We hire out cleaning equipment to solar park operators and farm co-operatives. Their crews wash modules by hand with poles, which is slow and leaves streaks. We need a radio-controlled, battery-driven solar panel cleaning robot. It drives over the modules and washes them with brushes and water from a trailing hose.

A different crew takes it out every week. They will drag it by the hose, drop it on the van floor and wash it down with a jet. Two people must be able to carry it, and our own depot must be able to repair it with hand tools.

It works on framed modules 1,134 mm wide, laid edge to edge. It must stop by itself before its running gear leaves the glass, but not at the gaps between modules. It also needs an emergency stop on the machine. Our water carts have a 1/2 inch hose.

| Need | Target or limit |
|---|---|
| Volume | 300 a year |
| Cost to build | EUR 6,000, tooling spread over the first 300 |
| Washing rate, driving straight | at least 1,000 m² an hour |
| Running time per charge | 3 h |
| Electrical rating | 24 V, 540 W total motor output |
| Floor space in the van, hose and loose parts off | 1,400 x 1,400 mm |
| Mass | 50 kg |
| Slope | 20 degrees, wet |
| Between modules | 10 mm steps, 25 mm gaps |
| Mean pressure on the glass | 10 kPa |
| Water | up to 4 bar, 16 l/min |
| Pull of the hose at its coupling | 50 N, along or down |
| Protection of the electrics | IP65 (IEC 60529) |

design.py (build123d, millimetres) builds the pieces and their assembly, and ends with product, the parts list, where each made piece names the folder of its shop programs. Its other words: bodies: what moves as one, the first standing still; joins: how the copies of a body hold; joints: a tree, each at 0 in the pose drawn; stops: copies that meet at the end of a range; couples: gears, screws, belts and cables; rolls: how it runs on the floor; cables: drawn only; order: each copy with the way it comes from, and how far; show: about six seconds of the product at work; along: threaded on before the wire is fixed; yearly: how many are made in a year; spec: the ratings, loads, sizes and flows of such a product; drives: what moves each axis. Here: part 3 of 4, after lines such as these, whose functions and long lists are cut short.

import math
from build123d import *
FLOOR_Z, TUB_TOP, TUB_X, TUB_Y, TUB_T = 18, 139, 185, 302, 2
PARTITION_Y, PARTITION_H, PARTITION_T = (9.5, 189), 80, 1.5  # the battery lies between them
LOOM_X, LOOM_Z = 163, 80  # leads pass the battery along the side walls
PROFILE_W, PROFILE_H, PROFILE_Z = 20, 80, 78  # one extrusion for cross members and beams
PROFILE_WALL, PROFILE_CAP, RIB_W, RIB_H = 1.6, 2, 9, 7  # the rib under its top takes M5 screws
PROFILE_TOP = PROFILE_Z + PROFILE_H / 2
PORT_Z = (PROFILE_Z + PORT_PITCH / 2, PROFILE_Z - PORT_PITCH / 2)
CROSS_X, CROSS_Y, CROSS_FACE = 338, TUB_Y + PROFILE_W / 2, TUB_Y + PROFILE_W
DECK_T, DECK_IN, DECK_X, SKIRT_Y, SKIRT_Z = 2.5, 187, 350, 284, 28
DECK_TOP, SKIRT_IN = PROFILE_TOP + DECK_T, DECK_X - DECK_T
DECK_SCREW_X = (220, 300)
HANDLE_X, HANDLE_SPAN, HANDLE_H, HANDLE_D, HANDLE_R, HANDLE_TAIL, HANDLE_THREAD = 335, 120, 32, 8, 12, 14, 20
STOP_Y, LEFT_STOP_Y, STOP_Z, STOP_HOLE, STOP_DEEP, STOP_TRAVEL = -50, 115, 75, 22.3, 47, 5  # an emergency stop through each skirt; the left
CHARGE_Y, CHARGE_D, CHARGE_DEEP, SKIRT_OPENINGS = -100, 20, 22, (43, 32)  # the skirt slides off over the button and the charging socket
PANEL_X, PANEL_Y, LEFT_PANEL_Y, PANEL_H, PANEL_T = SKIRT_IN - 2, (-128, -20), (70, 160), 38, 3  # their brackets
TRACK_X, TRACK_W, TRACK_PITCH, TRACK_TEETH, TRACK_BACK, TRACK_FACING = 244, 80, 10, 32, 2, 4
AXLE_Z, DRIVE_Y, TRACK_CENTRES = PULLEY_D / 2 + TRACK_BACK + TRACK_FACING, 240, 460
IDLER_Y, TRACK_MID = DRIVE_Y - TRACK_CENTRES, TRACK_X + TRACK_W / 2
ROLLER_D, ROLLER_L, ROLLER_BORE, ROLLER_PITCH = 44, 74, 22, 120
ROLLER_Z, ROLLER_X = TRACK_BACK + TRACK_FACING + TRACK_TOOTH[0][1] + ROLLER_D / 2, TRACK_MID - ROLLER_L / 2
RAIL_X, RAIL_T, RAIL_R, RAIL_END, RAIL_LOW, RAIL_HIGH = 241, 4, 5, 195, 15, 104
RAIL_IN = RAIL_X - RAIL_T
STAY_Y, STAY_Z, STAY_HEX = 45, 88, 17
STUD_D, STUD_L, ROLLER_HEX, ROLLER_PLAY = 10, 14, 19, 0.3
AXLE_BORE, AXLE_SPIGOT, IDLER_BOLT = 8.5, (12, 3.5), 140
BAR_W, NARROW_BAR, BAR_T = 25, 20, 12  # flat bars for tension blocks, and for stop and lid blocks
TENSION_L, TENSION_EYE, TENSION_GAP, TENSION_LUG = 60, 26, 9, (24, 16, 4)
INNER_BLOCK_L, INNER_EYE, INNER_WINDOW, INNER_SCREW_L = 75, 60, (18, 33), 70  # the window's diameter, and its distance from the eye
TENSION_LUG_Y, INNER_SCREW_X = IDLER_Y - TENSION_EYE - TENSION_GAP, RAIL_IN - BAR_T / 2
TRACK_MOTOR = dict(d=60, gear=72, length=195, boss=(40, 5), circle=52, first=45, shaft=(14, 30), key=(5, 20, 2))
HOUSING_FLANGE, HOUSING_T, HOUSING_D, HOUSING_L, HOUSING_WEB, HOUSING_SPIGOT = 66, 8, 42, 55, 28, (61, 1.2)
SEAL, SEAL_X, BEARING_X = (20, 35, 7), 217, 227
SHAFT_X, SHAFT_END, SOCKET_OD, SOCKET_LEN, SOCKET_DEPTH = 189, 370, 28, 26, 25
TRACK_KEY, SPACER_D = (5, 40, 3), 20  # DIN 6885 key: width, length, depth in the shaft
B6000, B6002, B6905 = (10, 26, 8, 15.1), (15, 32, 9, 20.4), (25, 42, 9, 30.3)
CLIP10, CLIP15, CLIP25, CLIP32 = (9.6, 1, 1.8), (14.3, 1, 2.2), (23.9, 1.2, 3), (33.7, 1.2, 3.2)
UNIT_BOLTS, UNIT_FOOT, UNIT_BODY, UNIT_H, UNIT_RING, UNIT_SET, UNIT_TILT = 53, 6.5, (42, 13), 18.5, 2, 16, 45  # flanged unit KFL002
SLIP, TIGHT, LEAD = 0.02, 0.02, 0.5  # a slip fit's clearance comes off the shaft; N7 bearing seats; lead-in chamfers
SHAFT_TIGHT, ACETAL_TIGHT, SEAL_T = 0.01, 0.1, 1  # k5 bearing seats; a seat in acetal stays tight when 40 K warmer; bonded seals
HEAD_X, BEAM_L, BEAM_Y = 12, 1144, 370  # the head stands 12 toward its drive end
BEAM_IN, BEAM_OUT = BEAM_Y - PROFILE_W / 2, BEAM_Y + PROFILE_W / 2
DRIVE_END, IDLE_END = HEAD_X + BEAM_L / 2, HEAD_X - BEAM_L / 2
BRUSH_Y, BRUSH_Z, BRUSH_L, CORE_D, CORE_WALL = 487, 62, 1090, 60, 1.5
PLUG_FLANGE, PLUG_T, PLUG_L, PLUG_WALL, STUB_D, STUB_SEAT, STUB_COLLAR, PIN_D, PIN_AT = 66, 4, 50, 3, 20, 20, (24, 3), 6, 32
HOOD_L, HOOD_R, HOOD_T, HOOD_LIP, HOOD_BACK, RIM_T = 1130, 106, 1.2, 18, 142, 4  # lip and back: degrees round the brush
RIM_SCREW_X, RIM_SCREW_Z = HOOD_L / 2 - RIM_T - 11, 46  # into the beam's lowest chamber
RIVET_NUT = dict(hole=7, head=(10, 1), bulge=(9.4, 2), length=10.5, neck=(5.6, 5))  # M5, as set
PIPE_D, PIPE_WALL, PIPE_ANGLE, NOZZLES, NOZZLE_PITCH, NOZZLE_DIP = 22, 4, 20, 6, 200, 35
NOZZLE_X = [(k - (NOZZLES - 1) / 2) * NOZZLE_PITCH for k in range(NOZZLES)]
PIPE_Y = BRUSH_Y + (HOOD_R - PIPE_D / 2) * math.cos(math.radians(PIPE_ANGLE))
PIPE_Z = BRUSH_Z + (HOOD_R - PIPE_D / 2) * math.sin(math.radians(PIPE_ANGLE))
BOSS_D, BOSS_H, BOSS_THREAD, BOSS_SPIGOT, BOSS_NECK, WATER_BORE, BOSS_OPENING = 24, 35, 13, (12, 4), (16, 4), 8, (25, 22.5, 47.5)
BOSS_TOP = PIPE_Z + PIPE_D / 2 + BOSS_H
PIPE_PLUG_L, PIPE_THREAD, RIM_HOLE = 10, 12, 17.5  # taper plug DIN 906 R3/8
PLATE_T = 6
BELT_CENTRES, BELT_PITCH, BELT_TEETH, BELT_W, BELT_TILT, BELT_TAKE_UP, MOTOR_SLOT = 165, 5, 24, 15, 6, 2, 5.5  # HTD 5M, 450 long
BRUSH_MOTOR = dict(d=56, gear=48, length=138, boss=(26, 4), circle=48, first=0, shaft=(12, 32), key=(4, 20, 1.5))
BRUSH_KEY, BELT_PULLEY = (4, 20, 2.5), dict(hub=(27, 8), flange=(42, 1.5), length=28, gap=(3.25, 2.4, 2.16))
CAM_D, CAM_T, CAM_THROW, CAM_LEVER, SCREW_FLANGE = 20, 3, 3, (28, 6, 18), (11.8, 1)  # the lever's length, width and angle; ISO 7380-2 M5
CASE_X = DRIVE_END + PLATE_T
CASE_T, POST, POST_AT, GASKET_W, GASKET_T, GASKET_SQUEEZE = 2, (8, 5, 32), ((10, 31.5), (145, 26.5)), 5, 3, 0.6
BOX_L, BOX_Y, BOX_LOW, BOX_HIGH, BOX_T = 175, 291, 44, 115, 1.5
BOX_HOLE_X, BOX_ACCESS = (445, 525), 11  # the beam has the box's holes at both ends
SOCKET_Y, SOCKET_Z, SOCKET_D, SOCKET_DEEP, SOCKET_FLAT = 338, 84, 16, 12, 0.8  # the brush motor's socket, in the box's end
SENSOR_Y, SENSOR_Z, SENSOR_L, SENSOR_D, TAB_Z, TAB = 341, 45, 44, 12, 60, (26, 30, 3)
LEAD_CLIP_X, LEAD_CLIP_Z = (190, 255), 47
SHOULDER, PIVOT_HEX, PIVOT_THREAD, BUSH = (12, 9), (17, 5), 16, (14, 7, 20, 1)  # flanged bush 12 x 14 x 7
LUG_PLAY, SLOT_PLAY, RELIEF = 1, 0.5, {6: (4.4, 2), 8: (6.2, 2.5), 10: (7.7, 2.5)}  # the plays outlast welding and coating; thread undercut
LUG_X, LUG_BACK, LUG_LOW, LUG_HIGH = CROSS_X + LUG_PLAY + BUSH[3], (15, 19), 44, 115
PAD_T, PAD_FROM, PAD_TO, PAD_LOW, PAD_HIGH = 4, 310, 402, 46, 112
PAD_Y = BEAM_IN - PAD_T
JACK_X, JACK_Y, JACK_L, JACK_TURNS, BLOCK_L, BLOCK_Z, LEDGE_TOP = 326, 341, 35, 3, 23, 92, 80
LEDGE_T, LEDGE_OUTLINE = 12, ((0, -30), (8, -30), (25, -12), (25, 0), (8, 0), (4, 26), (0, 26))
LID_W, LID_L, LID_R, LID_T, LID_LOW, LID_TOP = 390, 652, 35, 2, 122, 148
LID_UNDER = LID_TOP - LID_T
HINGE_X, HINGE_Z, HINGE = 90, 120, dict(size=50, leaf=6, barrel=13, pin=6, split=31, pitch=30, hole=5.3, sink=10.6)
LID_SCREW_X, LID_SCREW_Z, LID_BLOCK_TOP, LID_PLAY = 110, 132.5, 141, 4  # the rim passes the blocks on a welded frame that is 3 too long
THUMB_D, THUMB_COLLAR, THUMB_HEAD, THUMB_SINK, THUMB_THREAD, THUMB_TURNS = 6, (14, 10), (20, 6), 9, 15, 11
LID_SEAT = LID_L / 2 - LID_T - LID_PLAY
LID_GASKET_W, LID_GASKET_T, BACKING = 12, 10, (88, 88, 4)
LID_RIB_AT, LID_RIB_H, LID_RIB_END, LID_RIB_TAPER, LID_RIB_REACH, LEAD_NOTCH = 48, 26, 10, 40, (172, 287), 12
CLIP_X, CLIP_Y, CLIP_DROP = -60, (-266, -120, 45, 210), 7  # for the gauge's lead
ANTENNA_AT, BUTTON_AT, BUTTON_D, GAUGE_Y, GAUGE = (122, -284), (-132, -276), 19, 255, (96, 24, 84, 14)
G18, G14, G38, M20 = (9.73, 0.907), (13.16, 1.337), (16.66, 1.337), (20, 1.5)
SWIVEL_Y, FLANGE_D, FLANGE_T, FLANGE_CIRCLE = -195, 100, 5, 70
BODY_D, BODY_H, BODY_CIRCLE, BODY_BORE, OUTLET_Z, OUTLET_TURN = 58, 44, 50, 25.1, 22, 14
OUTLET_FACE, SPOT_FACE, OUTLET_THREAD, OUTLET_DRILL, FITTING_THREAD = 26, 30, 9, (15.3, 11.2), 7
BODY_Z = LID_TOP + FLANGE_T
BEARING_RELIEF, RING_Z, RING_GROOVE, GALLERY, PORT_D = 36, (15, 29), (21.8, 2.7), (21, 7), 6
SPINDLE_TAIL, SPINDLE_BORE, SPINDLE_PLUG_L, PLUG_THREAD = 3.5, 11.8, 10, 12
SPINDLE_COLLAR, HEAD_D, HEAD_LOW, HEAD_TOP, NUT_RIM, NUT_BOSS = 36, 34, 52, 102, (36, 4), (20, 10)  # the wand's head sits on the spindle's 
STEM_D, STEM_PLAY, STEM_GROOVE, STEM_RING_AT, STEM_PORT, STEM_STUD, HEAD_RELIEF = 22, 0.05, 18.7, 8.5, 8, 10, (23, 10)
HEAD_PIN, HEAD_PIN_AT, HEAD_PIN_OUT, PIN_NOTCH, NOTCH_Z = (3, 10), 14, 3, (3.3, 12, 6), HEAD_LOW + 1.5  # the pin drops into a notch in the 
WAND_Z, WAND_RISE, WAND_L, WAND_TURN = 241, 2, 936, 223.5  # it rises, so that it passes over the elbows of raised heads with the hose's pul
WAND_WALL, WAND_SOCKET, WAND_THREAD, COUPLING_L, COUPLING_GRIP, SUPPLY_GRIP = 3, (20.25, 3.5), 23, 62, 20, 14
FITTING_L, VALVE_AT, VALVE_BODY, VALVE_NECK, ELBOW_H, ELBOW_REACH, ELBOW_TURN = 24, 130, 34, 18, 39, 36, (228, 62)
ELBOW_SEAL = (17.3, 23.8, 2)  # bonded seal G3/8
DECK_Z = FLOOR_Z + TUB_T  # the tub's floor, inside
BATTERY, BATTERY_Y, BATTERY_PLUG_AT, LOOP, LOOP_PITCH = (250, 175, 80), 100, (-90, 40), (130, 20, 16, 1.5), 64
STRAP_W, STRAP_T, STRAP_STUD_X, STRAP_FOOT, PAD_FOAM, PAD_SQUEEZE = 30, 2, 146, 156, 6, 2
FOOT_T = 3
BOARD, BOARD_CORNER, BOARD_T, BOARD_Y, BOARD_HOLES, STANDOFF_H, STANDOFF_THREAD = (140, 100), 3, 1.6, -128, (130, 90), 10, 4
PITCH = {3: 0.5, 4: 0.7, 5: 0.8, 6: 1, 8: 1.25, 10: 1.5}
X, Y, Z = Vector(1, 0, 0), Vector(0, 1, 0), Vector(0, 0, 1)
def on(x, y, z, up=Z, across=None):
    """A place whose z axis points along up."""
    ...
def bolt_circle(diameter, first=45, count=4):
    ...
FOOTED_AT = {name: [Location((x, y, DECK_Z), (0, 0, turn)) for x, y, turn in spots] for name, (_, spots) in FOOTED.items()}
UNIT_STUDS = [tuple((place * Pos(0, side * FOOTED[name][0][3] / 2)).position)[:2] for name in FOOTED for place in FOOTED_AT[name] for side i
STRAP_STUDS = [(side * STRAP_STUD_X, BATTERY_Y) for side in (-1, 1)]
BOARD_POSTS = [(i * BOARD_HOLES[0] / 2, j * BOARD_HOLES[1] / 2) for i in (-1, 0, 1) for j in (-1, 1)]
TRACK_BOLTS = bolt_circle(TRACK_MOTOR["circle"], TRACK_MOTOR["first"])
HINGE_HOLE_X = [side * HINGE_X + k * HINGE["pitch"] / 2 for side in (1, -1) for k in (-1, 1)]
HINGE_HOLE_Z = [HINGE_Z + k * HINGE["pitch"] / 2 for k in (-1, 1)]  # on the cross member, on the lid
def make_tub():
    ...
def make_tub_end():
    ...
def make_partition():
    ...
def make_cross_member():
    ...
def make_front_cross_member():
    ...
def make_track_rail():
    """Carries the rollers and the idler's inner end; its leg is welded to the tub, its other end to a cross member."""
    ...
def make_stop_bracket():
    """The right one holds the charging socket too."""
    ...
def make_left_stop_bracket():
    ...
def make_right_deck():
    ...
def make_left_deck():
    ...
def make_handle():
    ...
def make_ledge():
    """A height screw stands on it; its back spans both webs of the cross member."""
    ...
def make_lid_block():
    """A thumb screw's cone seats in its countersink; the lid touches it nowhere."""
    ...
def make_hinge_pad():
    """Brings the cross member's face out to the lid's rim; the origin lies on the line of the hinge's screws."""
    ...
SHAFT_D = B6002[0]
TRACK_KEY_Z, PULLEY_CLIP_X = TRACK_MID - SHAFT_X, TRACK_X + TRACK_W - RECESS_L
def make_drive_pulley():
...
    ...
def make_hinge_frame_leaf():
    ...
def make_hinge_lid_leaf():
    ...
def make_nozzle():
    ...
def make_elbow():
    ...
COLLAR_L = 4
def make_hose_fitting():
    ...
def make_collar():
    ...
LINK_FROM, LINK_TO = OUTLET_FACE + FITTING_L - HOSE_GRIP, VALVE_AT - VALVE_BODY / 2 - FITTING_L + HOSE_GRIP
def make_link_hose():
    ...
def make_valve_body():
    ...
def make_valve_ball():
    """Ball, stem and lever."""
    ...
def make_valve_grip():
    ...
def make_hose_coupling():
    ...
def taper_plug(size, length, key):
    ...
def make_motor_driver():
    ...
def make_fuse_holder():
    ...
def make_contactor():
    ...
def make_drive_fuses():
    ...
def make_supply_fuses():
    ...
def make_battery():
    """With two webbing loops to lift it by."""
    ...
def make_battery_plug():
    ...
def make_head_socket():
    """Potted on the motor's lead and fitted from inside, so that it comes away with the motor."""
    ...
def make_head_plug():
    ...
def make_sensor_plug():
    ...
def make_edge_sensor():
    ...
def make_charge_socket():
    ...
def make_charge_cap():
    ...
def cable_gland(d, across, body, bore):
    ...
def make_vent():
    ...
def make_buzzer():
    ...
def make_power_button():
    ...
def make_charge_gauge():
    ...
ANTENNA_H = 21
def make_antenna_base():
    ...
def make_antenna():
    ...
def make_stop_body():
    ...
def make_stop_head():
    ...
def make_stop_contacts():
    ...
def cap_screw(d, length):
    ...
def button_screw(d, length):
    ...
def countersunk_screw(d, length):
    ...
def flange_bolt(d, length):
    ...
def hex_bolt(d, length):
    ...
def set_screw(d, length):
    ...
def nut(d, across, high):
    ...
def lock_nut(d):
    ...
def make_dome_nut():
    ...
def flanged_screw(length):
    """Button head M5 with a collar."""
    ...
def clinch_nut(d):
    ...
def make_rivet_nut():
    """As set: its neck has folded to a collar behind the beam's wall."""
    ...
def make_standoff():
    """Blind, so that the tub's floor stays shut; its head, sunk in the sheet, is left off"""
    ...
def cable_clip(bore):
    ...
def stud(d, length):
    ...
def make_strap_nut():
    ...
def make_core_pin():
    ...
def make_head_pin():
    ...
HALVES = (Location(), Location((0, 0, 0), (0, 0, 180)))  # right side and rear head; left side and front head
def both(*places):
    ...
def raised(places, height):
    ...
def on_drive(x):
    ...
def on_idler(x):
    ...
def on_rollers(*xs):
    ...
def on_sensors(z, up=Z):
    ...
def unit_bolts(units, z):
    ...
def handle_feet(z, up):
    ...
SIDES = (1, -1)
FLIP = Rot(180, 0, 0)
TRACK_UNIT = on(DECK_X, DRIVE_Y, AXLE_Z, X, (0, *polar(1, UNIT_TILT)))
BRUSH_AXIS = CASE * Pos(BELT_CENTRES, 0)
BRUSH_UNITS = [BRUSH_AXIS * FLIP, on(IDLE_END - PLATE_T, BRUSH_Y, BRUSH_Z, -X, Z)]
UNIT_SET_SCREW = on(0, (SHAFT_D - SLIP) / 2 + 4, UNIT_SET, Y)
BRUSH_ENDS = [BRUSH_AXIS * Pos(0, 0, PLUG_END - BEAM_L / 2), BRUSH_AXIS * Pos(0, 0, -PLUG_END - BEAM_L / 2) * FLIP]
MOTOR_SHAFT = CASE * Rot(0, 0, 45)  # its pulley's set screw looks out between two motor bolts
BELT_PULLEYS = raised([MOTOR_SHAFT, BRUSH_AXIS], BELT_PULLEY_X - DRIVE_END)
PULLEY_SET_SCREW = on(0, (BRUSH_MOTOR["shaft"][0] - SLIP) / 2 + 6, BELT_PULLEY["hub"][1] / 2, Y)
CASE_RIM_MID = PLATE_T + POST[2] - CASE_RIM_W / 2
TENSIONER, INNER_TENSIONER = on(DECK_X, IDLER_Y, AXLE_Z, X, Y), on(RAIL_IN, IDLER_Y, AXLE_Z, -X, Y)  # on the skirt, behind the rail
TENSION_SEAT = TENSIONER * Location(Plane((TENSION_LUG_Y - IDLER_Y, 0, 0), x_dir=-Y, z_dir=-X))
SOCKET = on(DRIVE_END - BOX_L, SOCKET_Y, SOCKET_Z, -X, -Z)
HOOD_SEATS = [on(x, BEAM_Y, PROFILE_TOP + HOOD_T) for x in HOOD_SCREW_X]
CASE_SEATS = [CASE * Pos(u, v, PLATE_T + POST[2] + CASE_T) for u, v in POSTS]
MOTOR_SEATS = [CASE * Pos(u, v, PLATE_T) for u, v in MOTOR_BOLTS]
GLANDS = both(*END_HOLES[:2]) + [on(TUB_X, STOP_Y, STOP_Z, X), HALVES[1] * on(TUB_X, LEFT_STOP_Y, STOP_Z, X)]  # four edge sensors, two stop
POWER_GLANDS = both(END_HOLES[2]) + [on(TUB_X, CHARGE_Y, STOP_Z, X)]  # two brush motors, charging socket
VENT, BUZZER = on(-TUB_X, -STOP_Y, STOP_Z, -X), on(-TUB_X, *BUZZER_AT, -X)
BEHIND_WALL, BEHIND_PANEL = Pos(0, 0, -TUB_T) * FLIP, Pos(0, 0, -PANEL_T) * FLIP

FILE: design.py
STOP, CHARGE = on(PANEL_X, STOP_Y, STOP_Z, X), on(PANEL_X, CHARGE_Y, STOP_Z, X)
STOP_PLACES = [STOP, HALVES[1] * on(PANEL_X, LEFT_STOP_Y, STOP_Z, X)]  # right, left
HINGES = [on(side * HINGE_X, -LID_L / 2, HINGE_Z, -Y, Z) for side in SIDES]
HINGE_NUTS = [[on(x, y, z, Y) for x in HINGE_HOLE_X] for y, z in zip((-CROSS_FACE, LID_T - LID_L / 2), HINGE_HOLE_Z)]
HINGE_SEATS = [[on(x, -LID_L / 2 - HINGE["leaf"] - 0.3, z, -Y) for x in HINGE_HOLE_X] for z in HINGE_HOLE_Z]
SWIVEL = Location((0, SWIVEL_Y, BODY_Z), (0, 0, OUTLET_TURN))
SPINDLE = Location((0, SWIVEL_Y, BODY_Z), (0, 0, WAND_TURN))
WAND_HEAD, WAND_NUT = SPINDLE * Pos(0, 0, HEAD_LOW), SPINDLE * Pos(0, 0, HEAD_TOP)
WAND = WAND_HEAD * WAND_ROOT * Pos(0, 0, HEAD_D / 2 - WAND_SOCKET[1])
OUTLETS = [SWIVEL * on(0, 0, OUTLET_Z, Y * side) for side in SIDES]  # rear, front
VALVE = SWIVEL * Location((0, VALVE_AT, OUTLET_Z), (0, 0, 90))
FITTINGS = raised(OUTLETS, OUTLET_FACE) + [VALVE * on(side * VALVE_BODY / 2, 0, 0, X * side) for side in SIDES]
ELBOWS = [Location((half * Pos(HEAD_X, PIPE_Y, BOSS_TOP + ELBOW_SEAL[2])).position, (0, 0, turn)) for half, turn in zip(HALVES, ELBOW_TURN)]
BOARD_Z = FLOOR_Z + STANDOFF_H
HOUSING_SEATS = both(*[on_drive(TUB_X + HOUSING_T) * Pos(*p) for p in TRACK_BOLTS])
PIVOT_SEATS = both(*[on(side * CROSS_X, CROSS_Y, z, X * side) for side in SIDES for z in PORT_Z])
BACKING_SEATS = [on(x, y + SWIVEL_Y, LID_UNDER - BACKING[2], -Z) for x, y in FLANGE_BOLTS]

PLACES = {
    # Chassis weldment
    "Tub": [Pos(0, 0, FLOOR_Z)],
    "Tub end": both(on(0, TUB_Y, FLOOR_Z, -Y)),
    "Partition": [on(0, y + PARTITION_T, DECK_Z, -Y) for y in PARTITION_Y],
    "Partition grommet": [on(side * LOOM_X, y + PARTITION_T, LOOM_Z, Y) for y in PARTITION_Y for side in SIDES],
    "Cross member": [Pos(0, CROSS_Y, PROFILE_Z)],
    "Front cross member": [HALVES[1] * Pos(0, CROSS_Y, PROFILE_Z)],
    "Track rail": both(Pos(RAIL_X, 0, RAIL_LOW)),
    "Rail clinch nut": both(*[place * FLIP for place in on_rollers(RAIL_IN)], on(RAIL_IN, STAY_Y, STAY_Z, -X)),
    "Stop bracket": [Pos(PANEL_X, 0, STOP_Z)],
    "Left stop bracket": [HALVES[1] * Pos(PANEL_X, 0, STOP_Z)],
    "Tension lug": both(TENSION_SEAT),
    "Ledge": both(*[on(side * JACK_X - LEDGE_T / 2, CROSS_FACE, LEDGE_TOP, X) for side in SIDES]),
    "Sensor tab": both(*[Pos(side * TRACK_MID, CROSS_FACE, TAB_Z) for side in SIDES]),
    "Lid block": [Pos(side * LID_SCREW_X, LID_SEAT, PROFILE_TOP) for side in SIDES],
    "Hinge pad": [on(side * HINGE_X, -CROSS_FACE, HINGE_HOLE_Z[0], -Y) for side in SIDES],
    "Pad clinch nut": HINGE_NUTS[0],
    # Track drives
    "Track gearmotor": both(on_drive(TUB_X - TUB_T)),
    "Track gearmotor shaft": both(on_drive(TUB_X - TUB_T)),
    "Drive housing": both(on_drive(TUB_X)),
    "Housing O-ring": both(on_drive(TUB_X + HOUSING_SPIGOT[1] / 2)),
    "Housing screw seal": HOUSING_SEATS,
    "Housing screw": raised(HOUSING_SEATS, SEAL_T),
    "Shaft seal": both(on_drive(SEAL_X)),
    "Drive bearing inner": both(on_drive(BEARING_X)),
    "Drive bearing outer": both(on_drive(BEARING_X)),
    "Housing circlip": both(on_drive(BEARING_X + B6002[2])),
    "Drive shaft": both(on_drive(SHAFT_X)),
    "Pulley spacer": both(on_drive(BEARING_X + B6002[2])),
    "Track key": both(on_drive(TRACK_MID) * on(SHAFT_D / 2 - TRACK_KEY[2], 0, 0, X, Z)),
    "Drive pulley": both(on_drive(TRACK_X)),
    "Pulley circlip": both(on_drive(PULLEY_CLIP_X)),
    "Track bearing unit": both(TRACK_UNIT),
    "Track bearing ring": both(TRACK_UNIT),
    "Track ring screw": both(TRACK_UNIT * UNIT_SET_SCREW),
    "Track unit screw": both(*unit_bolts([TRACK_UNIT], UNIT_FOOT)),
    "Skirt clinch nut": both(*[place * FLIP for place in unit_bolts([TRACK_UNIT], -DECK_T)]),
    # Idlers, rollers and tracks
    "Idler": both(on_idler(TRACK_X)),
    "Idler axle": both(on_idler(RAIL_X)),
    "Idler bearing inner": both(on_idler(TRACK_X), on_idler(TRACK_X + TRACK_W - B6002[2])),
    "Idler bearing outer": both(on_idler(TRACK_X), on_idler(TRACK_X + TRACK_W - B6002[2])),
    "Idler circlip": both(on_idler(TRACK_X + TRACK_W)),
    "Tension block": both(TENSIONER),
    "Inner tension block": both(INNER_TENSIONER),

    "Idler bolt": both(TENSIONER * Pos(0, 0, BAR_T)),
    "Tension screw": both(TENSION_SEAT * Pos(0, BAR_T / 2, TENSION_LUG[2])),
    "Inner tension screw": both(on(INNER_SCREW_X, -CROSS_FACE, AXLE_Z, -Y)),
    "Roller": both(*on_rollers(ROLLER_X)),
    "Roller axle": both(*on_rollers(RAIL_X)),
    "Roller bearing inner": both(*on_rollers(ROLLER_X, ROLLER_X + ROLLER_L - B6000[2])),
    "Roller bearing outer": both(*on_rollers(ROLLER_X, ROLLER_X + ROLLER_L - B6000[2])),
    "Roller circlip": both(*on_rollers(ROLLER_X + ROLLER_L + ROLLER_PLAY)),
    "Stay": both(on(RAIL_X, STAY_Y, STAY_Z, X)),
    "Stay bolt": both(on(DECK_X, STAY_Y, STAY_Z, X)),
    "Track": both(on(TRACK_MID, DRIVE_Y - TRACK_CENTRES / 2, AXLE_Z, X)),
    # Decks
    "Right deck": [Pos(DECK_X, 0, 0)],
    "Left deck": [HALVES[1] * Pos(DECK_X, 0, 0)],
    "Deck screw": both(*[on(x, side * CROSS_Y, DECK_TOP) for x in DECK_SCREW_X for side in SIDES]),
    "Handle": both(on(HANDLE_X, 0, DECK_TOP, Z, Y)),
    "Handle foot nut": both(*handle_feet(DECK_TOP, Z)),
    "Handle nut": both(*handle_feet(PROFILE_TOP, -Z)),
    "Stop button": STOP_PLACES,
    "Stop button head": STOP_PLACES,
    "Stop button nut": [place * BEHIND_PANEL for place in STOP_PLACES],
    "Stop button contacts": STOP_PLACES,
    # Brush heads
    "Beam": both(Pos(HEAD_X, BEAM_Y, PROFILE_Z)),
    "Lug pad": both(*[on(side * (PAD_FROM + PAD_TO) / 2, BEAM_IN, (PAD_LOW + PAD_HIGH) / 2, -Y) for side in SIDES]),
    "Lug": both(on(LUG_X, CROSS_Y, PORT_Z[0], X), on(-LUG_X - PLATE_T, CROSS_Y, PORT_Z[0], X)),
    "Stop block": both(*[Pos(side * JACK_X, PAD_Y, BLOCK_Z) for side in SIDES]),
    "Pivot bush": both(*[on(side * LUG_X, CROSS_Y, PORT_Z[0], X * -side) for side in SIDES]),
    "Pivot screw": PIVOT_SEATS,
    "Height screw": both(*[on(side * JACK_X, JACK_Y, LEDGE_TOP + JACK_L) for side in SIDES]),
    "Height lock nut": both(*[on(side * JACK_X, JACK_Y, BLOCK_Z + BAR_T) for side in SIDES]),
    "Motor box": both(Pos(DRIVE_END, BEAM_IN, BOX_Z)),
    "Motor box wall": both(Pos(DRIVE_END, BEAM_IN, BOX_Z)),
    "Box clinch nut": both(*[on(HEAD_X + x, BEAM_IN - BOX_T, PROFILE_Z, -Y) for x in BOX_HOLE_X]),
    "Box screw": both(*[on(HEAD_X + x, BEAM_IN + PROFILE_WALL, PROFILE_Z, Y) for x in BOX_HOLE_X]),
    "Head socket": both(SOCKET),
    "Socket nut": both(SOCKET),
    "Head plug": both(SOCKET),
    "Drive plate": both(CASE),
    "Idle plate": both(on(IDLE_END - PLATE_T, BRUSH_Y, BRUSH_Z, X)),
    "Plate screw": both(*[on(x, BEAM_Y, z, X * side) for x, side in ((CASE_X, 1), (IDLE_END - PLATE_T, -1)) for z in PORT_Z]),
    "Brush gearmotor": both(CASE),
    "Brush gearmotor shaft": both(MOTOR_SHAFT),
    "Motor bolt": both(*MOTOR_SEATS),
    "Belt cam": both(CASE * Pos(*CAM_AT, PLATE_T)),
    "Cam screw": both(CASE * Pos(*CAM_AT, PLATE_T + CAM_T)),
    "Brush bearing unit": both(*BRUSH_UNITS),
    "Brush bearing ring": both(*BRUSH_UNITS),
    "Brush ring screw": both(*[unit * UNIT_SET_SCREW for unit in BRUSH_UNITS]),
    "Brush unit screw": both(*unit_bolts(BRUSH_UNITS, UNIT_FOOT)),
    "Brush": both(BRUSH_AXIS * Pos(0, 0, -BEAM_L / 2)),
    "Core plug": both(*BRUSH_ENDS),
    "Drive stub": both(BRUSH_ENDS[0]),
    "Idle stub": both(BRUSH_ENDS[1]),
    "Core pin": both(*[end * on(0, 0, -PIN_AT, X) for end in BRUSH_ENDS]),
    "Brush key": both(BRUSH_ENDS[0] * on(BRUSH_MOTOR["shaft"][0] / 2 - BRUSH_KEY[2], 0, BRUSH_KEY_Z, X, Z)),
    "Belt pulley": both(*BELT_PULLEYS),
    "Pulley set screw": both(*[place * PULLEY_SET_SCREW for place in BELT_PULLEYS]),
    "Brush belt": both(BELT_PULLEYS[1] * Pos(-BELT_CENTRES / 2, 0, (BELT_PULLEY["hub"][1] + BELT_PULLEY["length"]) / 2)),
    "Case gasket": both(CASE * Pos(0, 0, PLATE_T)),
    "Case face": both(CASE * Pos(0, 0, PLATE_T + POST[2])),
    "Case rim": both(CASE * Pos(0, 0, CASE_RIM_MID), CASE * Pos(0, 0, CASE_RIM_MID) * FLIP),
    "Case post": both(*[CASE * Pos(u, v, PLATE_T) for u, v in POSTS]),
    "Case screw": both(*CASE_SEATS),
    "Hood": both(Pos(HEAD_X, BRUSH_Y, BRUSH_Z)),
    "Hood rim": both(on(HEAD_X + PIPE_END, BRUSH_Y, BRUSH_Z, X)),
    "Idle hood rim": both(on(HEAD_X - PIPE_END, BRUSH_Y, BRUSH_Z, X)),
    "Rim rivet nut": both(*[on(HEAD_X + side * RIM_SCREW_X, BEAM_OUT, RIM_SCREW_Z, Y) for side in SIDES]),
    "Rim screw": both(*[on(HEAD_X + side * RIM_SCREW_X, RIM_SEAT + RIM_T, RIM_SCREW_Z, Y) for side in SIDES]),
    "Spray pipe": both(Pos(HEAD_X, PIPE_Y, PIPE_Z)),
    "Pipe plug": both(*[on(HEAD_X + side * PIPE_END, PIPE_Y, PIPE_Z, X * side) for side in SIDES]),
    "Inlet boss": both(Pos(HEAD_X, PIPE_Y, BOSS_TOP - BOSS_H)),
    "Nozzle": both(*[on(*(Vector(HEAD_X + x, PIPE_Y, PIPE_Z) + NOZZLE_WAY * (PIPE_D / 2)), NOZZLE_WAY) for x in NOZZLE_X]),
    "Elbow seal": raised(ELBOWS, -ELBOW_SEAL[2]),
    "Elbow": ELBOWS,
    "Hood screw": both(*HOOD_SEATS),
    # Lid and water
    "Lid top": [Pos(0, 0, LID_UNDER)],
    "Lid rim": [Pos(0, 0, LID_LOW)],
    "Front lid rim": [HALVES[1] * Pos(0, 0, LID_LOW)],
    "Lid rib": [on(side * LID_RIB_AT, 0, LID_UNDER, X) for side in SIDES],
    "Lid cross rib": [on(0, SWIVEL_Y + side * LID_RIB_AT, LID_UNDER, -Y) for side in SIDES],
    "Rim clinch nut": HINGE_NUTS[1],
    "Hinge frame leaf": HINGES,
    "Hinge lid leaf": HINGES,
    "Frame leaf screw": HINGE_SEATS[0],
    "Lid leaf screw": HINGE_SEATS[1],
    "Lid gasket": [Pos(0, 0, LID_UNDER - LID_GASKET_T)],
    "Backing plate": [Pos(0, SWIVEL_Y, LID_UNDER - BACKING[2])],
    "Thumb screw": [on(side * LID_SCREW_X, LID_SEAT, LID_SCREW_Z, Y) for side in SIDES],
    "Cable clip": [on(CLIP_X, y, LID_UNDER, -Z) for y in CLIP_Y],
    "Swivel flange": [SWIVEL * Pos(0, 0, -FLANGE_T)],
    "Flange screw": [on(x, y + SWIVEL_Y, BODY_Z) for x, y in FLANGE_BOLTS],
    "Flange nut seal": BACKING_SEATS,
    "Flange nut": raised(BACKING_SEATS, SEAL_T),
    "Swivel body": [SWIVEL],
    "Body screw": [SWIVEL * on(x, y, 0.12 - FLANGE_T, -Z) for x, y in bolt_circle(BODY_CIRCLE)],
    "Swivel bearing inner": [SWIVEL * Pos(0, 0, z) for z in (0, TOP_BEARING)],
    "Swivel bearing outer": [SWIVEL * Pos(0, 0, z) for z in (0, TOP_BEARING)],
    "Swivel spindle": [SPINDLE],
    "Spindle O-ring": [SPINDLE * Pos(0, 0, z) for z in RING_Z],
    "Spindle circlip": [SPINDLE * Pos(0, 0, -CLIP25[1])],
    "Spindle plug": [SPINDLE * Pos(0, 0, -SPINDLE_TAIL) * FLIP],
    "Stem O-ring": [SPINDLE * Pos(0, 0, z) for z in STEM_RING_Z],
    "Wand head": [WAND_HEAD],
    "Wand head pin": [WAND_HEAD * Pos(HEAD_PIN_AT, 0, -HEAD_PIN_OUT)],
    "Wand nut": [WAND_NUT],
    "Wand": [WAND],
    "Hose coupling": [WAND * Pos(0, 0, WAND_L - COUPLING_GRIP)],
    "Hose fitting": FITTINGS,
    "Fitting collar": raised(FITTINGS, FITTING_L - COLLAR_L),
    "Link hose": raised(OUTLETS[:1], LINK_FROM),
    "Valve body": [VALVE],
    "Valve ball": [VALVE],
    "Valve grip": [VALVE],
    "Antenna base": [Pos(*ANTENNA_AT, LID_TOP)],
    "Antenna": [on(ANTENNA_AT[0], ANTENNA_AT[1] + 4, LID_TOP + ANTENNA_H, Y)],
    "Antenna nut": [on(*ANTENNA_AT, LID_UNDER, -Z)],
    "Power button": [Pos(*BUTTON_AT, LID_TOP)],
    "Button nut": [on(*BUTTON_AT, LID_UNDER, -Z)],
    "Charge gauge": [Pos(0, GAUGE_Y, LID_TOP)],
    # Electrics
    **FOOTED_AT,
    "Unit stud": [Pos(x, y, FLOOR_Z) for x, y in UNIT_STUDS],
    "Unit nut": [Pos(x, y, DECK_Z + FOOT_T) for x, y in UNIT_STUDS],
    "Board standoff": [Pos(x, y + BOARD_Y, FLOOR_Z) for x, y in BOARD_POSTS],
    "Controller": [Pos(0, BOARD_Y, BOARD_Z)],
    "Board screw": [Pos(x, y + BOARD_Y, BOARD_Z + BOARD_T) for x, y in BOARD_POSTS],
    "Battery": [Pos(0, BATTERY_Y, DECK_Z)],
    "Battery plug": [Pos(*BATTERY_PLUG_AT, DECK_Z + BATTERY[2])],
    "Battery pad": [Pos(0, BATTERY_Y, DECK_Z + STRAP_H - PAD_FOAM)],
    "Battery strap": [Pos(0, BATTERY_Y, DECK_Z)],
    "Strap stud": [Pos(x, y, FLOOR_Z) for x, y in STRAP_STUDS],
    "Strap nut": [Pos(x, y, DECK_Z + STRAP_T) for x, y in STRAP_STUDS],
    "Edge sensor": both(*on_sensors(SENSOR_Z)),
    "Sensor nut": both(*on_sensors(TAB_Z + TAB[2]), *on_sensors(TAB_Z, -Z)),
    "Sensor plug": both(*on_sensors(SENSOR_Z + SENSOR_L)),
    "Lead clip": both(*[on(x, CROSS_FACE, LEAD_CLIP_Z, Y, Z) for x in LEAD_CLIP_X]),
    "Charge socket": [CHARGE],
    "Charge socket nut": [CHARGE * BEHIND_PANEL],
    "Charge cap": [CHARGE * Pos(0, 0, 3)],
    "Cable gland": GLANDS,
    "Power gland": POWER_GLANDS,
    "Vent": [VENT],
    "Buzzer": [BUZZER],
    "Wall nut": [place * BEHIND_WALL for place in (*GLANDS, VENT, BUZZER)],
    "Power gland nut": [place * BEHIND_WALL for place in POWER_GLANDS],
}


def placed(piece, shape):
    return [place * shape for place in PLACES[piece]]


if __name__ == "__main__":
    assembly = Compound(children=[
        *placed("Tub", make_tub()),  # Tub
        *placed("Tub end", make_tub_end()),  # Tub end
        *placed("Partition", make_partition()),  # Partition
        *placed("Partition grommet", make_grommet()),  # Partition grommet
        *placed("Cross member", make_cross_member()),  # Cross member
        *placed("Front cross member", make_front_cross_member()),  # Front cross member
        *placed("Track rail", make_track_rail()),  # Track rail
        *placed("Rail clinch nut", clinch_nut(STUD_D)),  # Rail clinch nut
        *placed("Stop bracket", make_stop_bracket()),  # Stop bracket
        *placed("Left stop bracket", make_left_stop_bracket()),  # Left stop bracket
        *placed("Tension lug", make_tension_lug()),  # Tension lug
        *placed("Ledge", make_ledge()),  # Ledge
        *placed("Sensor tab", make_sensor_tab()),  # Sensor tab
        *placed("Lid block", make_lid_block()),  # Lid block
        *placed("Hinge pad", make_hinge_pad()),  # Hinge pad
        *placed("Pad clinch nut", clinch_nut(5)),  # Pad clinch nut
        *placed("Track gearmotor", gearmotor(TRACK_MOTOR)),  # Track gearmotor
        *placed("Track gearmotor shaft", gearmotor_shaft(TRACK_MOTOR)),  # Track gearmotor shaft
        *placed("Drive housing", make_drive_housing()),  # Drive housing
        *placed("Housing O-ring", o_ring(HOUSING_SPIGOT[0], 1.5)),  # Housing O-ring
        *placed("Housing screw seal", ring(5.7, 10, SEAL_T)),  # Housing screw seal
        *placed("Housing screw", cap_screw(5, 20)),  # Housing screw
        *placed("Shaft seal", make_shaft_seal()),  # Shaft seal
        *placed("Drive bearing inner", inner_ring(B6002)),  # Drive bearing inner
        *placed("Drive bearing outer", outer_ring(B6002)),  # Drive bearing outer
        *placed("Housing circlip", circlip(CLIP32, in_bore=True)),  # Housing circlip
        *placed("Drive shaft", make_drive_shaft()),  # Drive shaft
        *placed("Pulley spacer", make_pulley_spacer()),  # Pulley spacer
        *placed("Track key", parallel_key(TRACK_KEY)),  # Track key
        *placed("Drive pulley", make_drive_pulley()),  # Drive pulley
        *placed("Pulley circlip", circlip(CLIP15)),  # Pulley circlip
        *placed("Track bearing unit", make_bearing_unit()),  # Track bearing unit
        *placed("Track bearing ring", make_bearing_unit_ring()),  # Track bearing ring
        *placed("Track ring screw", set_screw(4, 4)),  # Track ring screw
        *placed("Track unit screw", cap_screw(6, 14)),  # Track unit screw
        *placed("Skirt clinch nut", clinch_nut(6)),  # Skirt clinch nut
        *placed("Idler", make_idler()),  # Idler
        *placed("Idler axle", make_idler_axle()),  # Idler axle
        *placed("Idler bearing inner", inner_ring(B6002)),  # Idler bearing inner
        *placed("Idler bearing outer", outer_ring(B6002)),  # Idler bearing outer
        *placed("Idler circlip", circlip(CLIP15)),  # Idler circlip
        *placed("Tension block", make_tension_block()),  # Tension block
        *placed("Inner tension block", make_inner_tension_block()),  # Inner tension block
        *placed("Idler bolt", flange_bolt(8, IDLER_BOLT)),  # Idler bolt
        *placed("Tension screw", cap_screw(6, 25)),  # Tension screw
        *placed("Inner tension screw", hex_bolt(6, INNER_SCREW_L)),  # Inner tension screw
        *placed("Roller", make_roller()),  # Roller
        *placed("Roller axle", make_roller_axle()),  # Roller axle
        *placed("Roller bearing inner", inner_ring(B6000)),  # Roller bearing inner
        *placed("Roller bearing outer", outer_ring(B6000)),  # Roller bearing outer
        *placed("Roller circlip", circlip(CLIP10)),  # Roller circlip
        *placed("Stay", make_stay()),  # Stay
        *placed("Stay bolt", flange_bolt(8, 20)),  # Stay bolt
        *placed("Track", make_track()),  # Track
        *placed("Right deck", make_right_deck()),  # Right deck
        *placed("Left deck", make_left_deck()),  # Left deck
        *placed("Deck screw", button_screw(5, 10)),  # Deck screw
        *placed("Handle", make_handle()),  # Handle
        *placed("Handle foot nut", nut(8, 13, 4)),  # Handle foot nut
        *placed("Handle nut", lock_nut(8)),  # Handle nut
        *placed("Stop button", make_stop_body()),  # Stop button
        *placed("Stop button head", make_stop_head()),  # Stop button head
        *placed("Stop button nut", ring(22, 29, 6, LEAD)),  # Stop button nut
        *placed("Stop button contacts", make_stop_contacts()),  # Stop button contacts
        *placed("Beam", make_beam()),  # Beam
        *placed("Lug pad", make_lug_pad()),  # Lug pad
        *placed("Lug", make_lug()),  # Lug
        *placed("Stop block", make_stop_block()),  # Stop block
        *placed("Pivot bush", make_pivot_bush()),  # Pivot bush
        *placed("Pivot screw", make_pivot_screw()),  # Pivot screw
        *placed("Height screw", cap_screw(8, JACK_L)),  # Height screw
        *placed("Height lock nut", nut(8, 13, 4)),  # Height lock nut
        *placed("Motor box", make_motor_box()),  # Motor box
        *placed("Motor box wall", make_motor_box_wall()),  # Motor box wall
        *placed("Box clinch nut", clinch_nut(5)),  # Box clinch nut
        *placed("Box screw", button_screw(5, 8)),  # Box screw
        *placed("Head socket", make_head_socket()),  # Head socket
        *placed("Socket nut", nut(SOCKET_D, 19, 2.5)),  # Socket nut
        *placed("Head plug", make_head_plug()),  # Head plug
        *placed("Drive plate", make_drive_plate()),  # Drive plate
        *placed("Idle plate", make_idle_plate()),  # Idle plate
        *placed("Plate screw", button_screw(8, 20)),  # Plate screw
        *placed("Brush gearmotor", gearmotor(BRUSH_MOTOR)),  # Brush gearmotor
        *placed("Brush gearmotor shaft", gearmotor_shaft(BRUSH_MOTOR)),  # Brush gearmotor shaft
        *placed("Motor bolt", flanged_screw(16)),  # Motor bolt
        *placed("Belt cam", make_belt_cam()),  # Belt cam
        *placed("Cam screw", flanged_screw(8)),  # Cam screw
        *placed("Brush bearing unit", make_bearing_unit()),  # Brush bearing unit
        *placed("Brush bearing ring", make_bearing_unit_ring()),  # Brush bearing ring
        *placed("Brush ring screw", set_screw(4, 4)),  # Brush ring screw
        *placed("Brush unit screw", cap_screw(6, 14)),  # Brush unit screw
        *placed("Brush", make_brush()),  # Brush
        *placed("Core plug", make_core_plug()),  # Core plug
        *placed("Drive stub", make_drive_stub()),  # Drive stub
        *placed("Idle stub", make_idle_stub()),  # Idle stub
        *placed("Core pin", make_core_pin()),  # Core pin
        *placed("Brush key", parallel_key(BRUSH_KEY)),  # Brush key
        *placed("Belt pulley", make_belt_pulley()),  # Belt pulley
        *placed("Pulley set screw", set_screw(5, 6)),  # Pulley set screw
        *placed("Brush belt", make_brush_belt()),  # Brush belt
        *placed("Case gasket", make_case_gasket()),  # Case gasket
        *placed("Case face", make_case_face()),  # Case face
        *placed("Case rim", make_case_rim()),  # Case rim
        *placed("Case post", make_case_post()),  # Case post
        *placed("Case screw", button_screw(4, 40)),  # Case screw
        *placed("Hood", make_hood()),  # Hood
        *placed("Hood rim", make_hood_rim()),  # Hood rim
        *placed("Idle hood rim", make_idle_hood_rim()),  # Idle hood rim
        *placed("Rim rivet nut", make_rivet_nut()),  # Rim rivet nut
        *placed("Rim screw", flanged_screw(16)),  # Rim screw
        *placed("Spray pipe", make_spray_pipe()),  # Spray pipe
        *placed("Pipe plug", taper_plug(G38, PIPE_PLUG_L, 8)),  # Pipe plug
        *placed("Inlet boss", make_inlet_boss()),  # Inlet boss
        *placed("Nozzle", make_nozzle()),  # Nozzle
        *placed("Elbow seal", ring(*ELBOW_SEAL)),  # Elbow seal
        *placed("Elbow", make_elbow()),  # Elbow
        *placed("Hood screw", flanged_screw(10)),  # Hood screw
        *placed("Lid top", make_lid_top()),  # Lid top
        *placed("Lid rim", make_lid_rim()),  # Lid rim
        *placed("Front lid rim", make_front_lid_rim()),  # Front lid rim
        *placed("Lid rib", make_lid_rib()),  # Lid rib
        *placed("Lid cross rib", make_lid_cross_rib()),  # Lid cross rib
        *placed("Rim clinch nut", clinch_nut(5)),  # Rim clinch nut
        *placed("Hinge frame leaf", make_hinge_frame_leaf()),  # Hinge frame leaf
        *placed("Hinge lid leaf", make_hinge_lid_leaf()),  # Hinge lid leaf
        *placed("Frame leaf screw", countersunk_screw(5, 14)),  # Frame leaf screw
        *placed("Lid leaf screw", countersunk_screw(5, 14)),  # Lid leaf screw
        *placed("Lid gasket", make_lid_gasket()),  # Lid gasket
        *placed("Backing plate", make_backing_plate()),  # Backing plate
        *placed("Thumb screw", make_thumb_screw()),  # Thumb screw
        *placed("Cable clip", cable_clip(6)),  # Cable clip
        *placed("Swivel flange", make_swivel_flange()),  # Swivel flange
        *placed("Flange screw", button_screw(6, 18)),  # Flange screw
        *placed("Flange nut seal", ring(6.7, 11, SEAL_T)),  # Flange nut seal
        *placed("Flange nut", make_dome_nut()),  # Flange nut
        *placed("Swivel body", make_swivel_body()),  # Swivel body
        *placed("Body screw", countersunk_screw(4, 12)),  # Body screw
        *placed("Swivel bearing inner", inner_ring(B6905)),  # Swivel bearing inner

        *placed("Swivel bearing outer", outer_ring(B6905)),  # Swivel bearing outer
        *placed("Swivel spindle", make_swivel_spindle()),  # Swivel spindle
        *placed("Spindle O-ring", o_ring(21.5, 2)),  # Spindle O-ring
        *placed("Spindle circlip", circlip(CLIP25)),  # Spindle circlip
        *placed("Spindle plug", taper_plug(G14, SPINDLE_PLUG_L, 7)),  # Spindle plug
        *placed("Stem O-ring", o_ring(18.5, 2)),  # Stem O-ring
        *placed("Wand head", make_wand_head()),  # Wand head
        *placed("Wand head pin", make_head_pin()),  # Wand head pin
        *placed("Wand nut", make_wand_nut()),  # Wand nut
        *placed("Wand", make_wand()),  # Wand
        *placed("Hose coupling", make_hose_coupling()),  # Hose coupling
        *placed("Hose fitting", make_hose_fitting()),  # Hose fitting
        *placed("Fitting collar", make_collar()),  # Fitting collar
        *placed("Link hose", make_link_hose()),  # Link hose
        *placed("Valve body", make_valve_body()),  # Valve body
        *placed("Valve ball", make_valve_ball()),  # Valve ball
        *placed("Valve grip", make_valve_grip()),  # Valve grip
        *placed("Antenna base", make_antenna_base()),  # Antenna base
        *placed("Antenna", make_antenna()),  # Antenna
        *placed("Antenna nut", nut(6.35, 8, 2)),  # Antenna nut
        *placed("Power button", make_power_button()),  # Power button
        *placed("Button nut", nut(BUTTON_D, 22, 3)),  # Button nut
        *placed("Charge gauge", make_charge_gauge()),  # Charge gauge
        *placed("Motor driver", make_motor_driver()),  # Motor driver
        *placed("Fuse holder", make_fuse_holder()),  # Fuse holder
        *placed("Supply fuses", make_supply_fuses()),  # Supply fuses
        *placed("Contactor", make_contactor()),  # Contactor
        *placed("Drive fuses", make_drive_fuses()),  # Drive fuses
        *placed("Unit stud", stud(4, 12)),  # Unit stud
        *placed("Unit nut", lock_nut(4)),  # Unit nut
        *placed("Board standoff", make_standoff()),  # Board standoff
        *placed("Controller", make_controller()),  # Controller
        *placed("Board screw", cap_screw(3, 5)),  # Board screw
        *placed("Battery", make_battery()),  # Battery
        *placed("Battery plug", make_battery_plug()),  # Battery plug
        *placed("Battery pad", make_battery_pad()),  # Battery pad
        *placed("Battery strap", make_battery_strap()),  # Battery strap
        *placed("Strap stud", stud(5, 16)),  # Strap stud
        *placed("Strap nut", make_strap_nut()),  # Strap nut
        *placed("Edge sensor", make_edge_sensor()),  # Edge sensor
        *placed("Sensor nut", nut(SENSOR_D, 17, 4)),  # Sensor nut
        *placed("Sensor plug", make_sensor_plug()),  # Sensor plug
        *placed("Lead clip", cable_clip(7)),  # Lead clip
        *placed("Charge socket", make_charge_socket()),  # Charge socket
        *placed("Charge socket nut", nut(CHARGE_D, 24, 3)),  # Charge socket nut
        *placed("Charge cap", make_charge_cap()),  # Charge cap
        *placed("Cable gland", cable_gland(12, 15, 16.7, 5)),  # Cable gland
        *placed("Power gland", cable_gland(16, 19, 21.2, 7)),  # Power gland
        *placed("Vent", make_vent()),  # Vent
        *placed("Buzzer", make_buzzer()),  # Buzzer
        *placed("Wall nut", nut(12, 15, 4)),  # Wall nut
        *placed("Power gland nut", nut(16, 19, 4)),  # Power gland nut
    ])


# ---------------------------------------------------------------- Product

SIDE, HEAD = ("right", "left"), ("rear", "front")
SHEET, PLATE, EXTRUDED, SHAFTING = "aluminium 5052-H32", "aluminium 6061-T6", "aluminium 6063-T6", "stainless steel 303"
GREY, BLACK, ANODISED, STAINLESS, ORANGE = "#5d6a80 paint", "#1c1d20 paint", "aluminium", "stainless steel", "#ff4a17 plastic"


def xyz(vector):
    return [round(float(value), 3) + 0.0 for value in vector]


def way_of(place, way=Z):
    return (place * Pos(way)).position - place.position


def share(items, half):
    """All items, or those of one side or head."""
    return items if half is None else items[half * len(items) // 2:(half + 1) * len(items) // 2]


def copies(*pieces, half=None):
    return [name for piece in pieces for name in share([f"{piece}-{k + 1}" for k in range(len(PLACES[piece]))], half)]


def copy(piece, half):
    return copies(piece, half=half)[0]


def made(material, finish, *pieces, **more):
    return {piece: {"folder": piece.lower().replace(" ", "_"), "material": material, "finish": finish, **more} for piece in pieces}


def standard(name, *pieces, finish=STAINLESS):
    return {piece: {"bought": name, "finish": finish} for piece in pieces}


def bought(name, material, finish, grams, *pieces, **more):
    return {piece: {"bought": name, "material": material, "finish": finish, "grams": grams, **more} for piece in pieces}


def thread(male, size, start, end, axis=Z, at=(0, 0, 0)):
    return {"male": male, "d": size[0], "pitch": size[1], "from": xyz(Vector(*at) + axis * start), "to": xyz(Vector(*at) + axis * end)}


def cross_thread(size, start, end, z):
    return thread(False, (size, PITCH[size]), start, end, Y, (0, 0, z))


def flange_threads(size):
    return [thread(False, (5, PITCH[5]), 0, -11, at=p) for p in bolt_circle(size["circle"], size["first"])]


TRACK_DRIVE = "brushless planetary gear motor 24 V 120 W, 50:1, 60 rpm, 15 N m, with Hall sensors and power-off brake"
BRUSH_DRIVE = "brushless planetary gear motor 24 V 150 W, 8:1, 375 rpm, 3.4 N m, IP65, with Hall sensors and a 0.2 m lead"
UNIT = "oval flanged bearing unit KFL002, sealed, shaft 15, bolts 53 apart"
SWIVEL_BEARING = "ball bearing 6905, 25 x 42 x 9, stainless, sealed, static rating 4.5 kN"
STOP_BUTTON = "emergency stop button 22 mm, 40 mm head, twist release, 2 NC, IP67 in front and behind, with a moulded four-core lead"
BALL_VALVE, PUSH_IN = "ball valve G3/8, female both ends, with lever, 15 bar", "push-in fitting G3/8 parallel, with O-ring, nickel plated, for 16 mm hose"
AERIAL, M12, M16 = "antenna 2.4 GHz, hinged, on an SMA bulkhead socket with O-ring, IP67", (12, 1), (SOCKET_D, 1)
SPRING_STEEL, TORQUE_HINGE, FLANGED_SCREW = "stainless spring steel 301", "torque hinge 50 x 50, left, 2.5 N m, for M5", "flanged button head screw ISO 7380-2 M5 x {}, stainless"

PIECES = {
    **made(SHEET, GREY, "Tub", "Tub end", "Partition", "Track rail", "Stop bracket", "Left stop bracket", "Tension lug", "Hinge pad", "Right deck", "Left deck"),
    **made(SHEET, GREY, "Lug pad", "Lug", "Sensor tab", "Motor box", "Motor box wall", "Case face", "Case rim", "Hood", "Hood rim", "Idle hood rim"),
    **made(SHEET, BLACK, "Lid top", "Lid rim", "Front lid rim", "Lid rib", "Lid cross rib"),
    **made(SHEET, ANODISED, "Backing plate", "Battery strap", "Belt cam"),
    **made(EXTRUDED, GREY, "Cross member", "Front cross member", "Beam", "Spray pipe", "Case post"),
    **made(PLATE, GREY, "Ledge", "Lid block", "Stop block", "Inlet boss", "Drive plate", "Idle plate"),
    **made(PLATE, ANODISED, "Drive housing", "Pulley spacer", "Drive pulley", "Idler", "Tension block", "Inner tension block", "Stay", "Core plug", "Swivel flange", "Swivel body"),
    **made(SHAFTING, STAINLESS, "Drive shaft", "Idler axle", "Roller axle", "Drive stub", "Idle stub"),
    **made(SHAFTING, STAINLESS, "Pivot screw", threads=[thread(True, (8, PITCH[8]), -RELIEF[8][1], -PIVOT_THREAD)]),
    **made(SHAFTING, STAINLESS, "Thumb screw", threads=[thread(True, (THUMB_D, PITCH[THUMB_D]), THUMB_FOOT - RELIEF[THUMB_D][1], THUMB_FOOT - THUMB_THREAD)]),
    **made("stainless steel 304", STAINLESS, "Swivel spindle", threads=[thread(True, (STEM_STUD, PITCH[STEM_STUD]), STEM_TOP + RELIEF[STEM_STUD][1], STUD_TOP)]),
    **made(SHAFTING, STAINLESS, "Wand nut", threads=[thread(False, (STEM_STUD, PITCH[STEM_STUD]), 0, NUT_BOSS[1])]),
    **made("stainless steel 304", STAINLESS, "Handle", "Wand head", "Wand"),
    **made("acetal (POM)", "black plastic", "Roller"),
    **made("rubber EPDM", "black rubber", "Case gasket"),
    **made("foam", "black foam", "Lid gasket", "Battery pad"),
    **made("FR4", "green", "Controller"),
    # Drives
    **bought(TRACK_DRIVE, "steel and aluminium", "black paint", 2330, "Track gearmotor", threads=flange_threads(TRACK_MOTOR)),
    **bought(TRACK_DRIVE, "steel C45", "steel", 70, "Track gearmotor shaft"),
    **bought(BRUSH_DRIVE, "steel and aluminium", "black paint", 1550, "Brush gearmotor", threads=flange_threads(BRUSH_MOTOR)),
    **bought(BRUSH_DRIVE, "steel C45", "steel", 50, "Brush gearmotor shaft"),
    **bought("timing belt T10 x 1240, 80 wide, steel cords, guide rib, 4 mm rubber facing of 63 Shore A", "rubber", "black rubber", 870, "Track"),
    **bought("timing belt HTD 450-5M-15", "rubber", "black rubber", 27, "Brush belt"),
    **bought("timing pulley HTD 24-5M-15, bore 12 with keyway", "aluminium", ANODISED, 62, "Belt pulley", threads=[cross_thread(5, BELT_PULLEY["hub"][0] / 2, BRUSH_MOTOR["shaft"][0] / 2, BELT_PULLEY["hub"][1] / 2)]),
    **bought("roller brush 150 x 1090, soft nylon bristles on a 60 x 1.5 aluminium core", "nylon and aluminium", "#23262b plastic", 1740, "Brush"),
    # Bearings, seals, clips and keys; the ball bearings are stainless, and sealed on both sides
    **standard("BEARING 6000", "Roller bearing inner", "Roller bearing outer"),
    **standard("BEARING 6002", "Drive bearing inner", "Drive bearing outer", "Idler bearing inner", "Idler bearing outer"),
    **bought(SWIVEL_BEARING, "stainless steel 420", STAINLESS, 14, "Swivel bearing inner"),
    **bought(SWIVEL_BEARING, "stainless steel 420", STAINLESS, 28, "Swivel bearing outer"),
    **bought(UNIT, "zinc", "zinc", 55, "Track bearing unit", "Brush bearing unit"),
    **bought(UNIT, "stainless steel 420", STAINLESS, 30, "Track bearing ring", "Brush bearing ring", threads=[cross_thread(4, 12, SHAFT_D / 2, UNIT_SET)]),
    **bought("flanged plain bush 12 x 14 x 7, flange 20, plastic", "filled pa6 with solid lubricant", "dark grey plastic", 0.65, "Pivot bush"),
    **bought("rotary shaft seal 20 x 35 x 7, type A, nbr", "rubber NBR", "black rubber", 10, "Shaft seal"),
    **standard("ORING 61x1.5", "Housing O-ring", finish="black rubber"),
    **bought("bonded seal M5, 5.7 x 10 x 1, stainless with a nitrile lip", "stainless steel 316", STAINLESS, 0.3, "Housing screw seal"),
    **bought("bonded seal M6, 6.7 x 11 x 1, stainless with a nitrile lip", "stainless steel 316", STAINLESS, 0.35, "Flange nut seal"),
    **bought("bonded seal G 3/8, 17.28 x 23.8 x 2.03, stainless with a nitrile lip", "stainless steel 316", STAINLESS, 2.6, "Elbow seal"),
    **standard("ORING 21.5x2", "Spindle O-ring", finish="black rubber"),
    **standard("ORING 18.5x2", "Stem O-ring", finish="black rubber"),
    **bought("stainless shaft circlip DIN 471 10 x 1", SPRING_STEEL, STAINLESS, 0.4, "Roller circlip", flexible=True),
    **bought("stainless shaft circlip DIN 471 15 x 1", SPRING_STEEL, STAINLESS, 0.7, "Pulley circlip", "Idler circlip", flexible=True),
    **bought("stainless shaft circlip DIN 471 25 x 1.2", SPRING_STEEL, STAINLESS, 1.9, "Spindle circlip", flexible=True),
    **bought("stainless bore circlip DIN 472 32 x 1.2", SPRING_STEEL, STAINLESS, 2.3, "Housing circlip", flexible=True),
    **bought("parallel key DIN6885 A 5 x 5 x 40, stainless", "stainless steel 316", STAINLESS, 7.6, "Track key"),
    **bought("parallel key DIN6885 A 4 x 4 x 20, stainless", "stainless steel 316", STAINLESS, 2.4, "Brush key"),
    **bought("grooved pin ISO 8740 6 x 60, stainless", SHAFTING, STAINLESS, 13, "Core pin"),
    **bought("coiled spring pin ISO 8750 3 x 10, stainless", SPRING_STEEL, STAINLESS, 0.35, "Wand head pin"),
    **bought("rubber grommet 25 x 19 for a 1.6 mm wall", "rubber", "black rubber", 3, "Partition grommet"),
    **bought("self-adhesive cable clip 6 mm, base 16 x 16", "pa6", "black plastic", 0.9, "Cable clip"),
    **bought("self-adhesive cable clip 7 mm, base 16 x 16, for outdoors", "pa6", "black plastic", 1, "Lead clip"),
    **bought(TORQUE_HINGE, "zinc die-cast", "black paint", 71, "Hinge frame leaf"),
    **bought(TORQUE_HINGE, "zinc die-cast", "black paint", 49, "Hinge lid leaf"),
    # Screws and nuts, all stainless; a screw that goes into a tapped hole and isn't a setting gets medium threadlocker
    **standard("ISO4762 M3x5", "Board screw"),
    **standard("ISO4762 M5x20", "Housing screw"),
    **standard("ISO4762 M6x14", "Track unit screw", "Brush unit screw"),
    **standard("ISO4762 M6x25", "Tension screw"),
    **standard("ISO4017 M6x70", "Inner tension screw"),  # set with a spanner, in the gap before the beam
    **standard("ISO7380 M4x40", "Case screw"),
    **standard("ISO7380 M5x10", "Deck screw"),
    **standard("ISO7380 M5x8", "Box screw"),
    **standard("ISO7380 M6x18", "Flange screw"),
    **standard("ISO7380 M8x20", "Plate screw"),
    **standard("ISO10642 M4x12", "Body screw"),
    **standard("ISO10642 M5x14", "Frame leaf screw", "Lid leaf screw", finish="blackened stainless steel"),
    **standard("ISO4762 M8x35", "Height screw"),  # a box spanner passes over its head to the lock nut
    **standard("ISO4026 M4x4", "Track ring screw", "Brush ring screw"),
    **standard("ISO4026 M5x6", "Pulley set screw"),
    **standard("ISO10511 M4", "Unit nut"),
    **standard("ISO7040 M8", "Handle nut"),
    **standard("DIN1587 M6", "Flange nut"),
    **standard("ISO4035 M8", "Handle foot nut", "Height lock nut"),
    **standard("DIN466 M5", "Strap nut"),
    **standard("CLINCH M5", "Box clinch nut", "Pad clinch nut", "Rim clinch nut"),
    **standard("CLINCH M6", "Skirt clinch nut"),
    **standard("STUD M4x12", "Unit stud"),
    **standard("STUD M5x16", "Strap stud"),
    **bought("self-clinching standoff M3 x 10, blind, stainless", SHAFTING, STAINLESS, 0.9, "Board standoff", threads=[thread(False, (3, PITCH[3]), STANDOFF_H, STANDOFF_H - STANDOFF_THREAD)]),
    **bought("self-clinching nut M10, for a 14 hole, stainless", SHAFTING, STAINLESS, 10, "Rail clinch nut", threads=[thread(False, (STUD_D, PITCH[STUD_D]), 7.5, -0.9)]),
    **bought(FLANGED_SCREW.format(8), "stainless steel 304", STAINLESS, 2.7, "Cam screw", threads=[thread(True, (5, PITCH[5]), 0, -8)]),
    **bought(FLANGED_SCREW.format(10), "stainless steel 304", STAINLESS, 3, "Hood screw", threads=[thread(True, (5, PITCH[5]), 0, -10)]),
    **bought(FLANGED_SCREW.format(16), "stainless steel 304", STAINLESS, 3.8, "Motor bolt", "Rim screw", threads=[thread(True, (5, PITCH[5]), 0, -16)]),  # a motor bolt's key passes the pulley and the belt
    **bought("blind rivet nut M5, flat head, sheet 0.5-3, stainless", "stainless steel 304", STAINLESS, 2, "Rim rivet nut", set=True, threads=[thread(False, (5, PITCH[5]), -RIVET_NUT["neck"][1], -RIVET_NUT["length"])]),
    **bought("hexagon flange bolt DIN 6921 M8 x 20, stainless", "stainless steel 304", STAINLESS, 17, "Stay bolt", threads=[thread(True, (8, PITCH[8]), 0, -20)]),
    **bought("hexagon flange bolt M8 x 140, part threaded, stainless", "stainless steel 304", STAINLESS, 63, "Idler bolt", threads=[thread(True, (8, PITCH[8]), 28 - IDLER_BOLT, -IDLER_BOLT)]),
    # Water; taper threads are drawn parallel
    **bought("flat fan spray nozzle R1/8 taper, 110 degrees, 1 l/min at 3 bar", "brass", "brass", 14, "Nozzle", threads=[thread(True, G18, 0, -5)]),
    **bought("push-in swivel elbow G3/8 parallel, for 16 mm hose", "pbt and brass", "black plastic", 55, "Elbow", threads=[thread(True, G38, 0, -10)]),
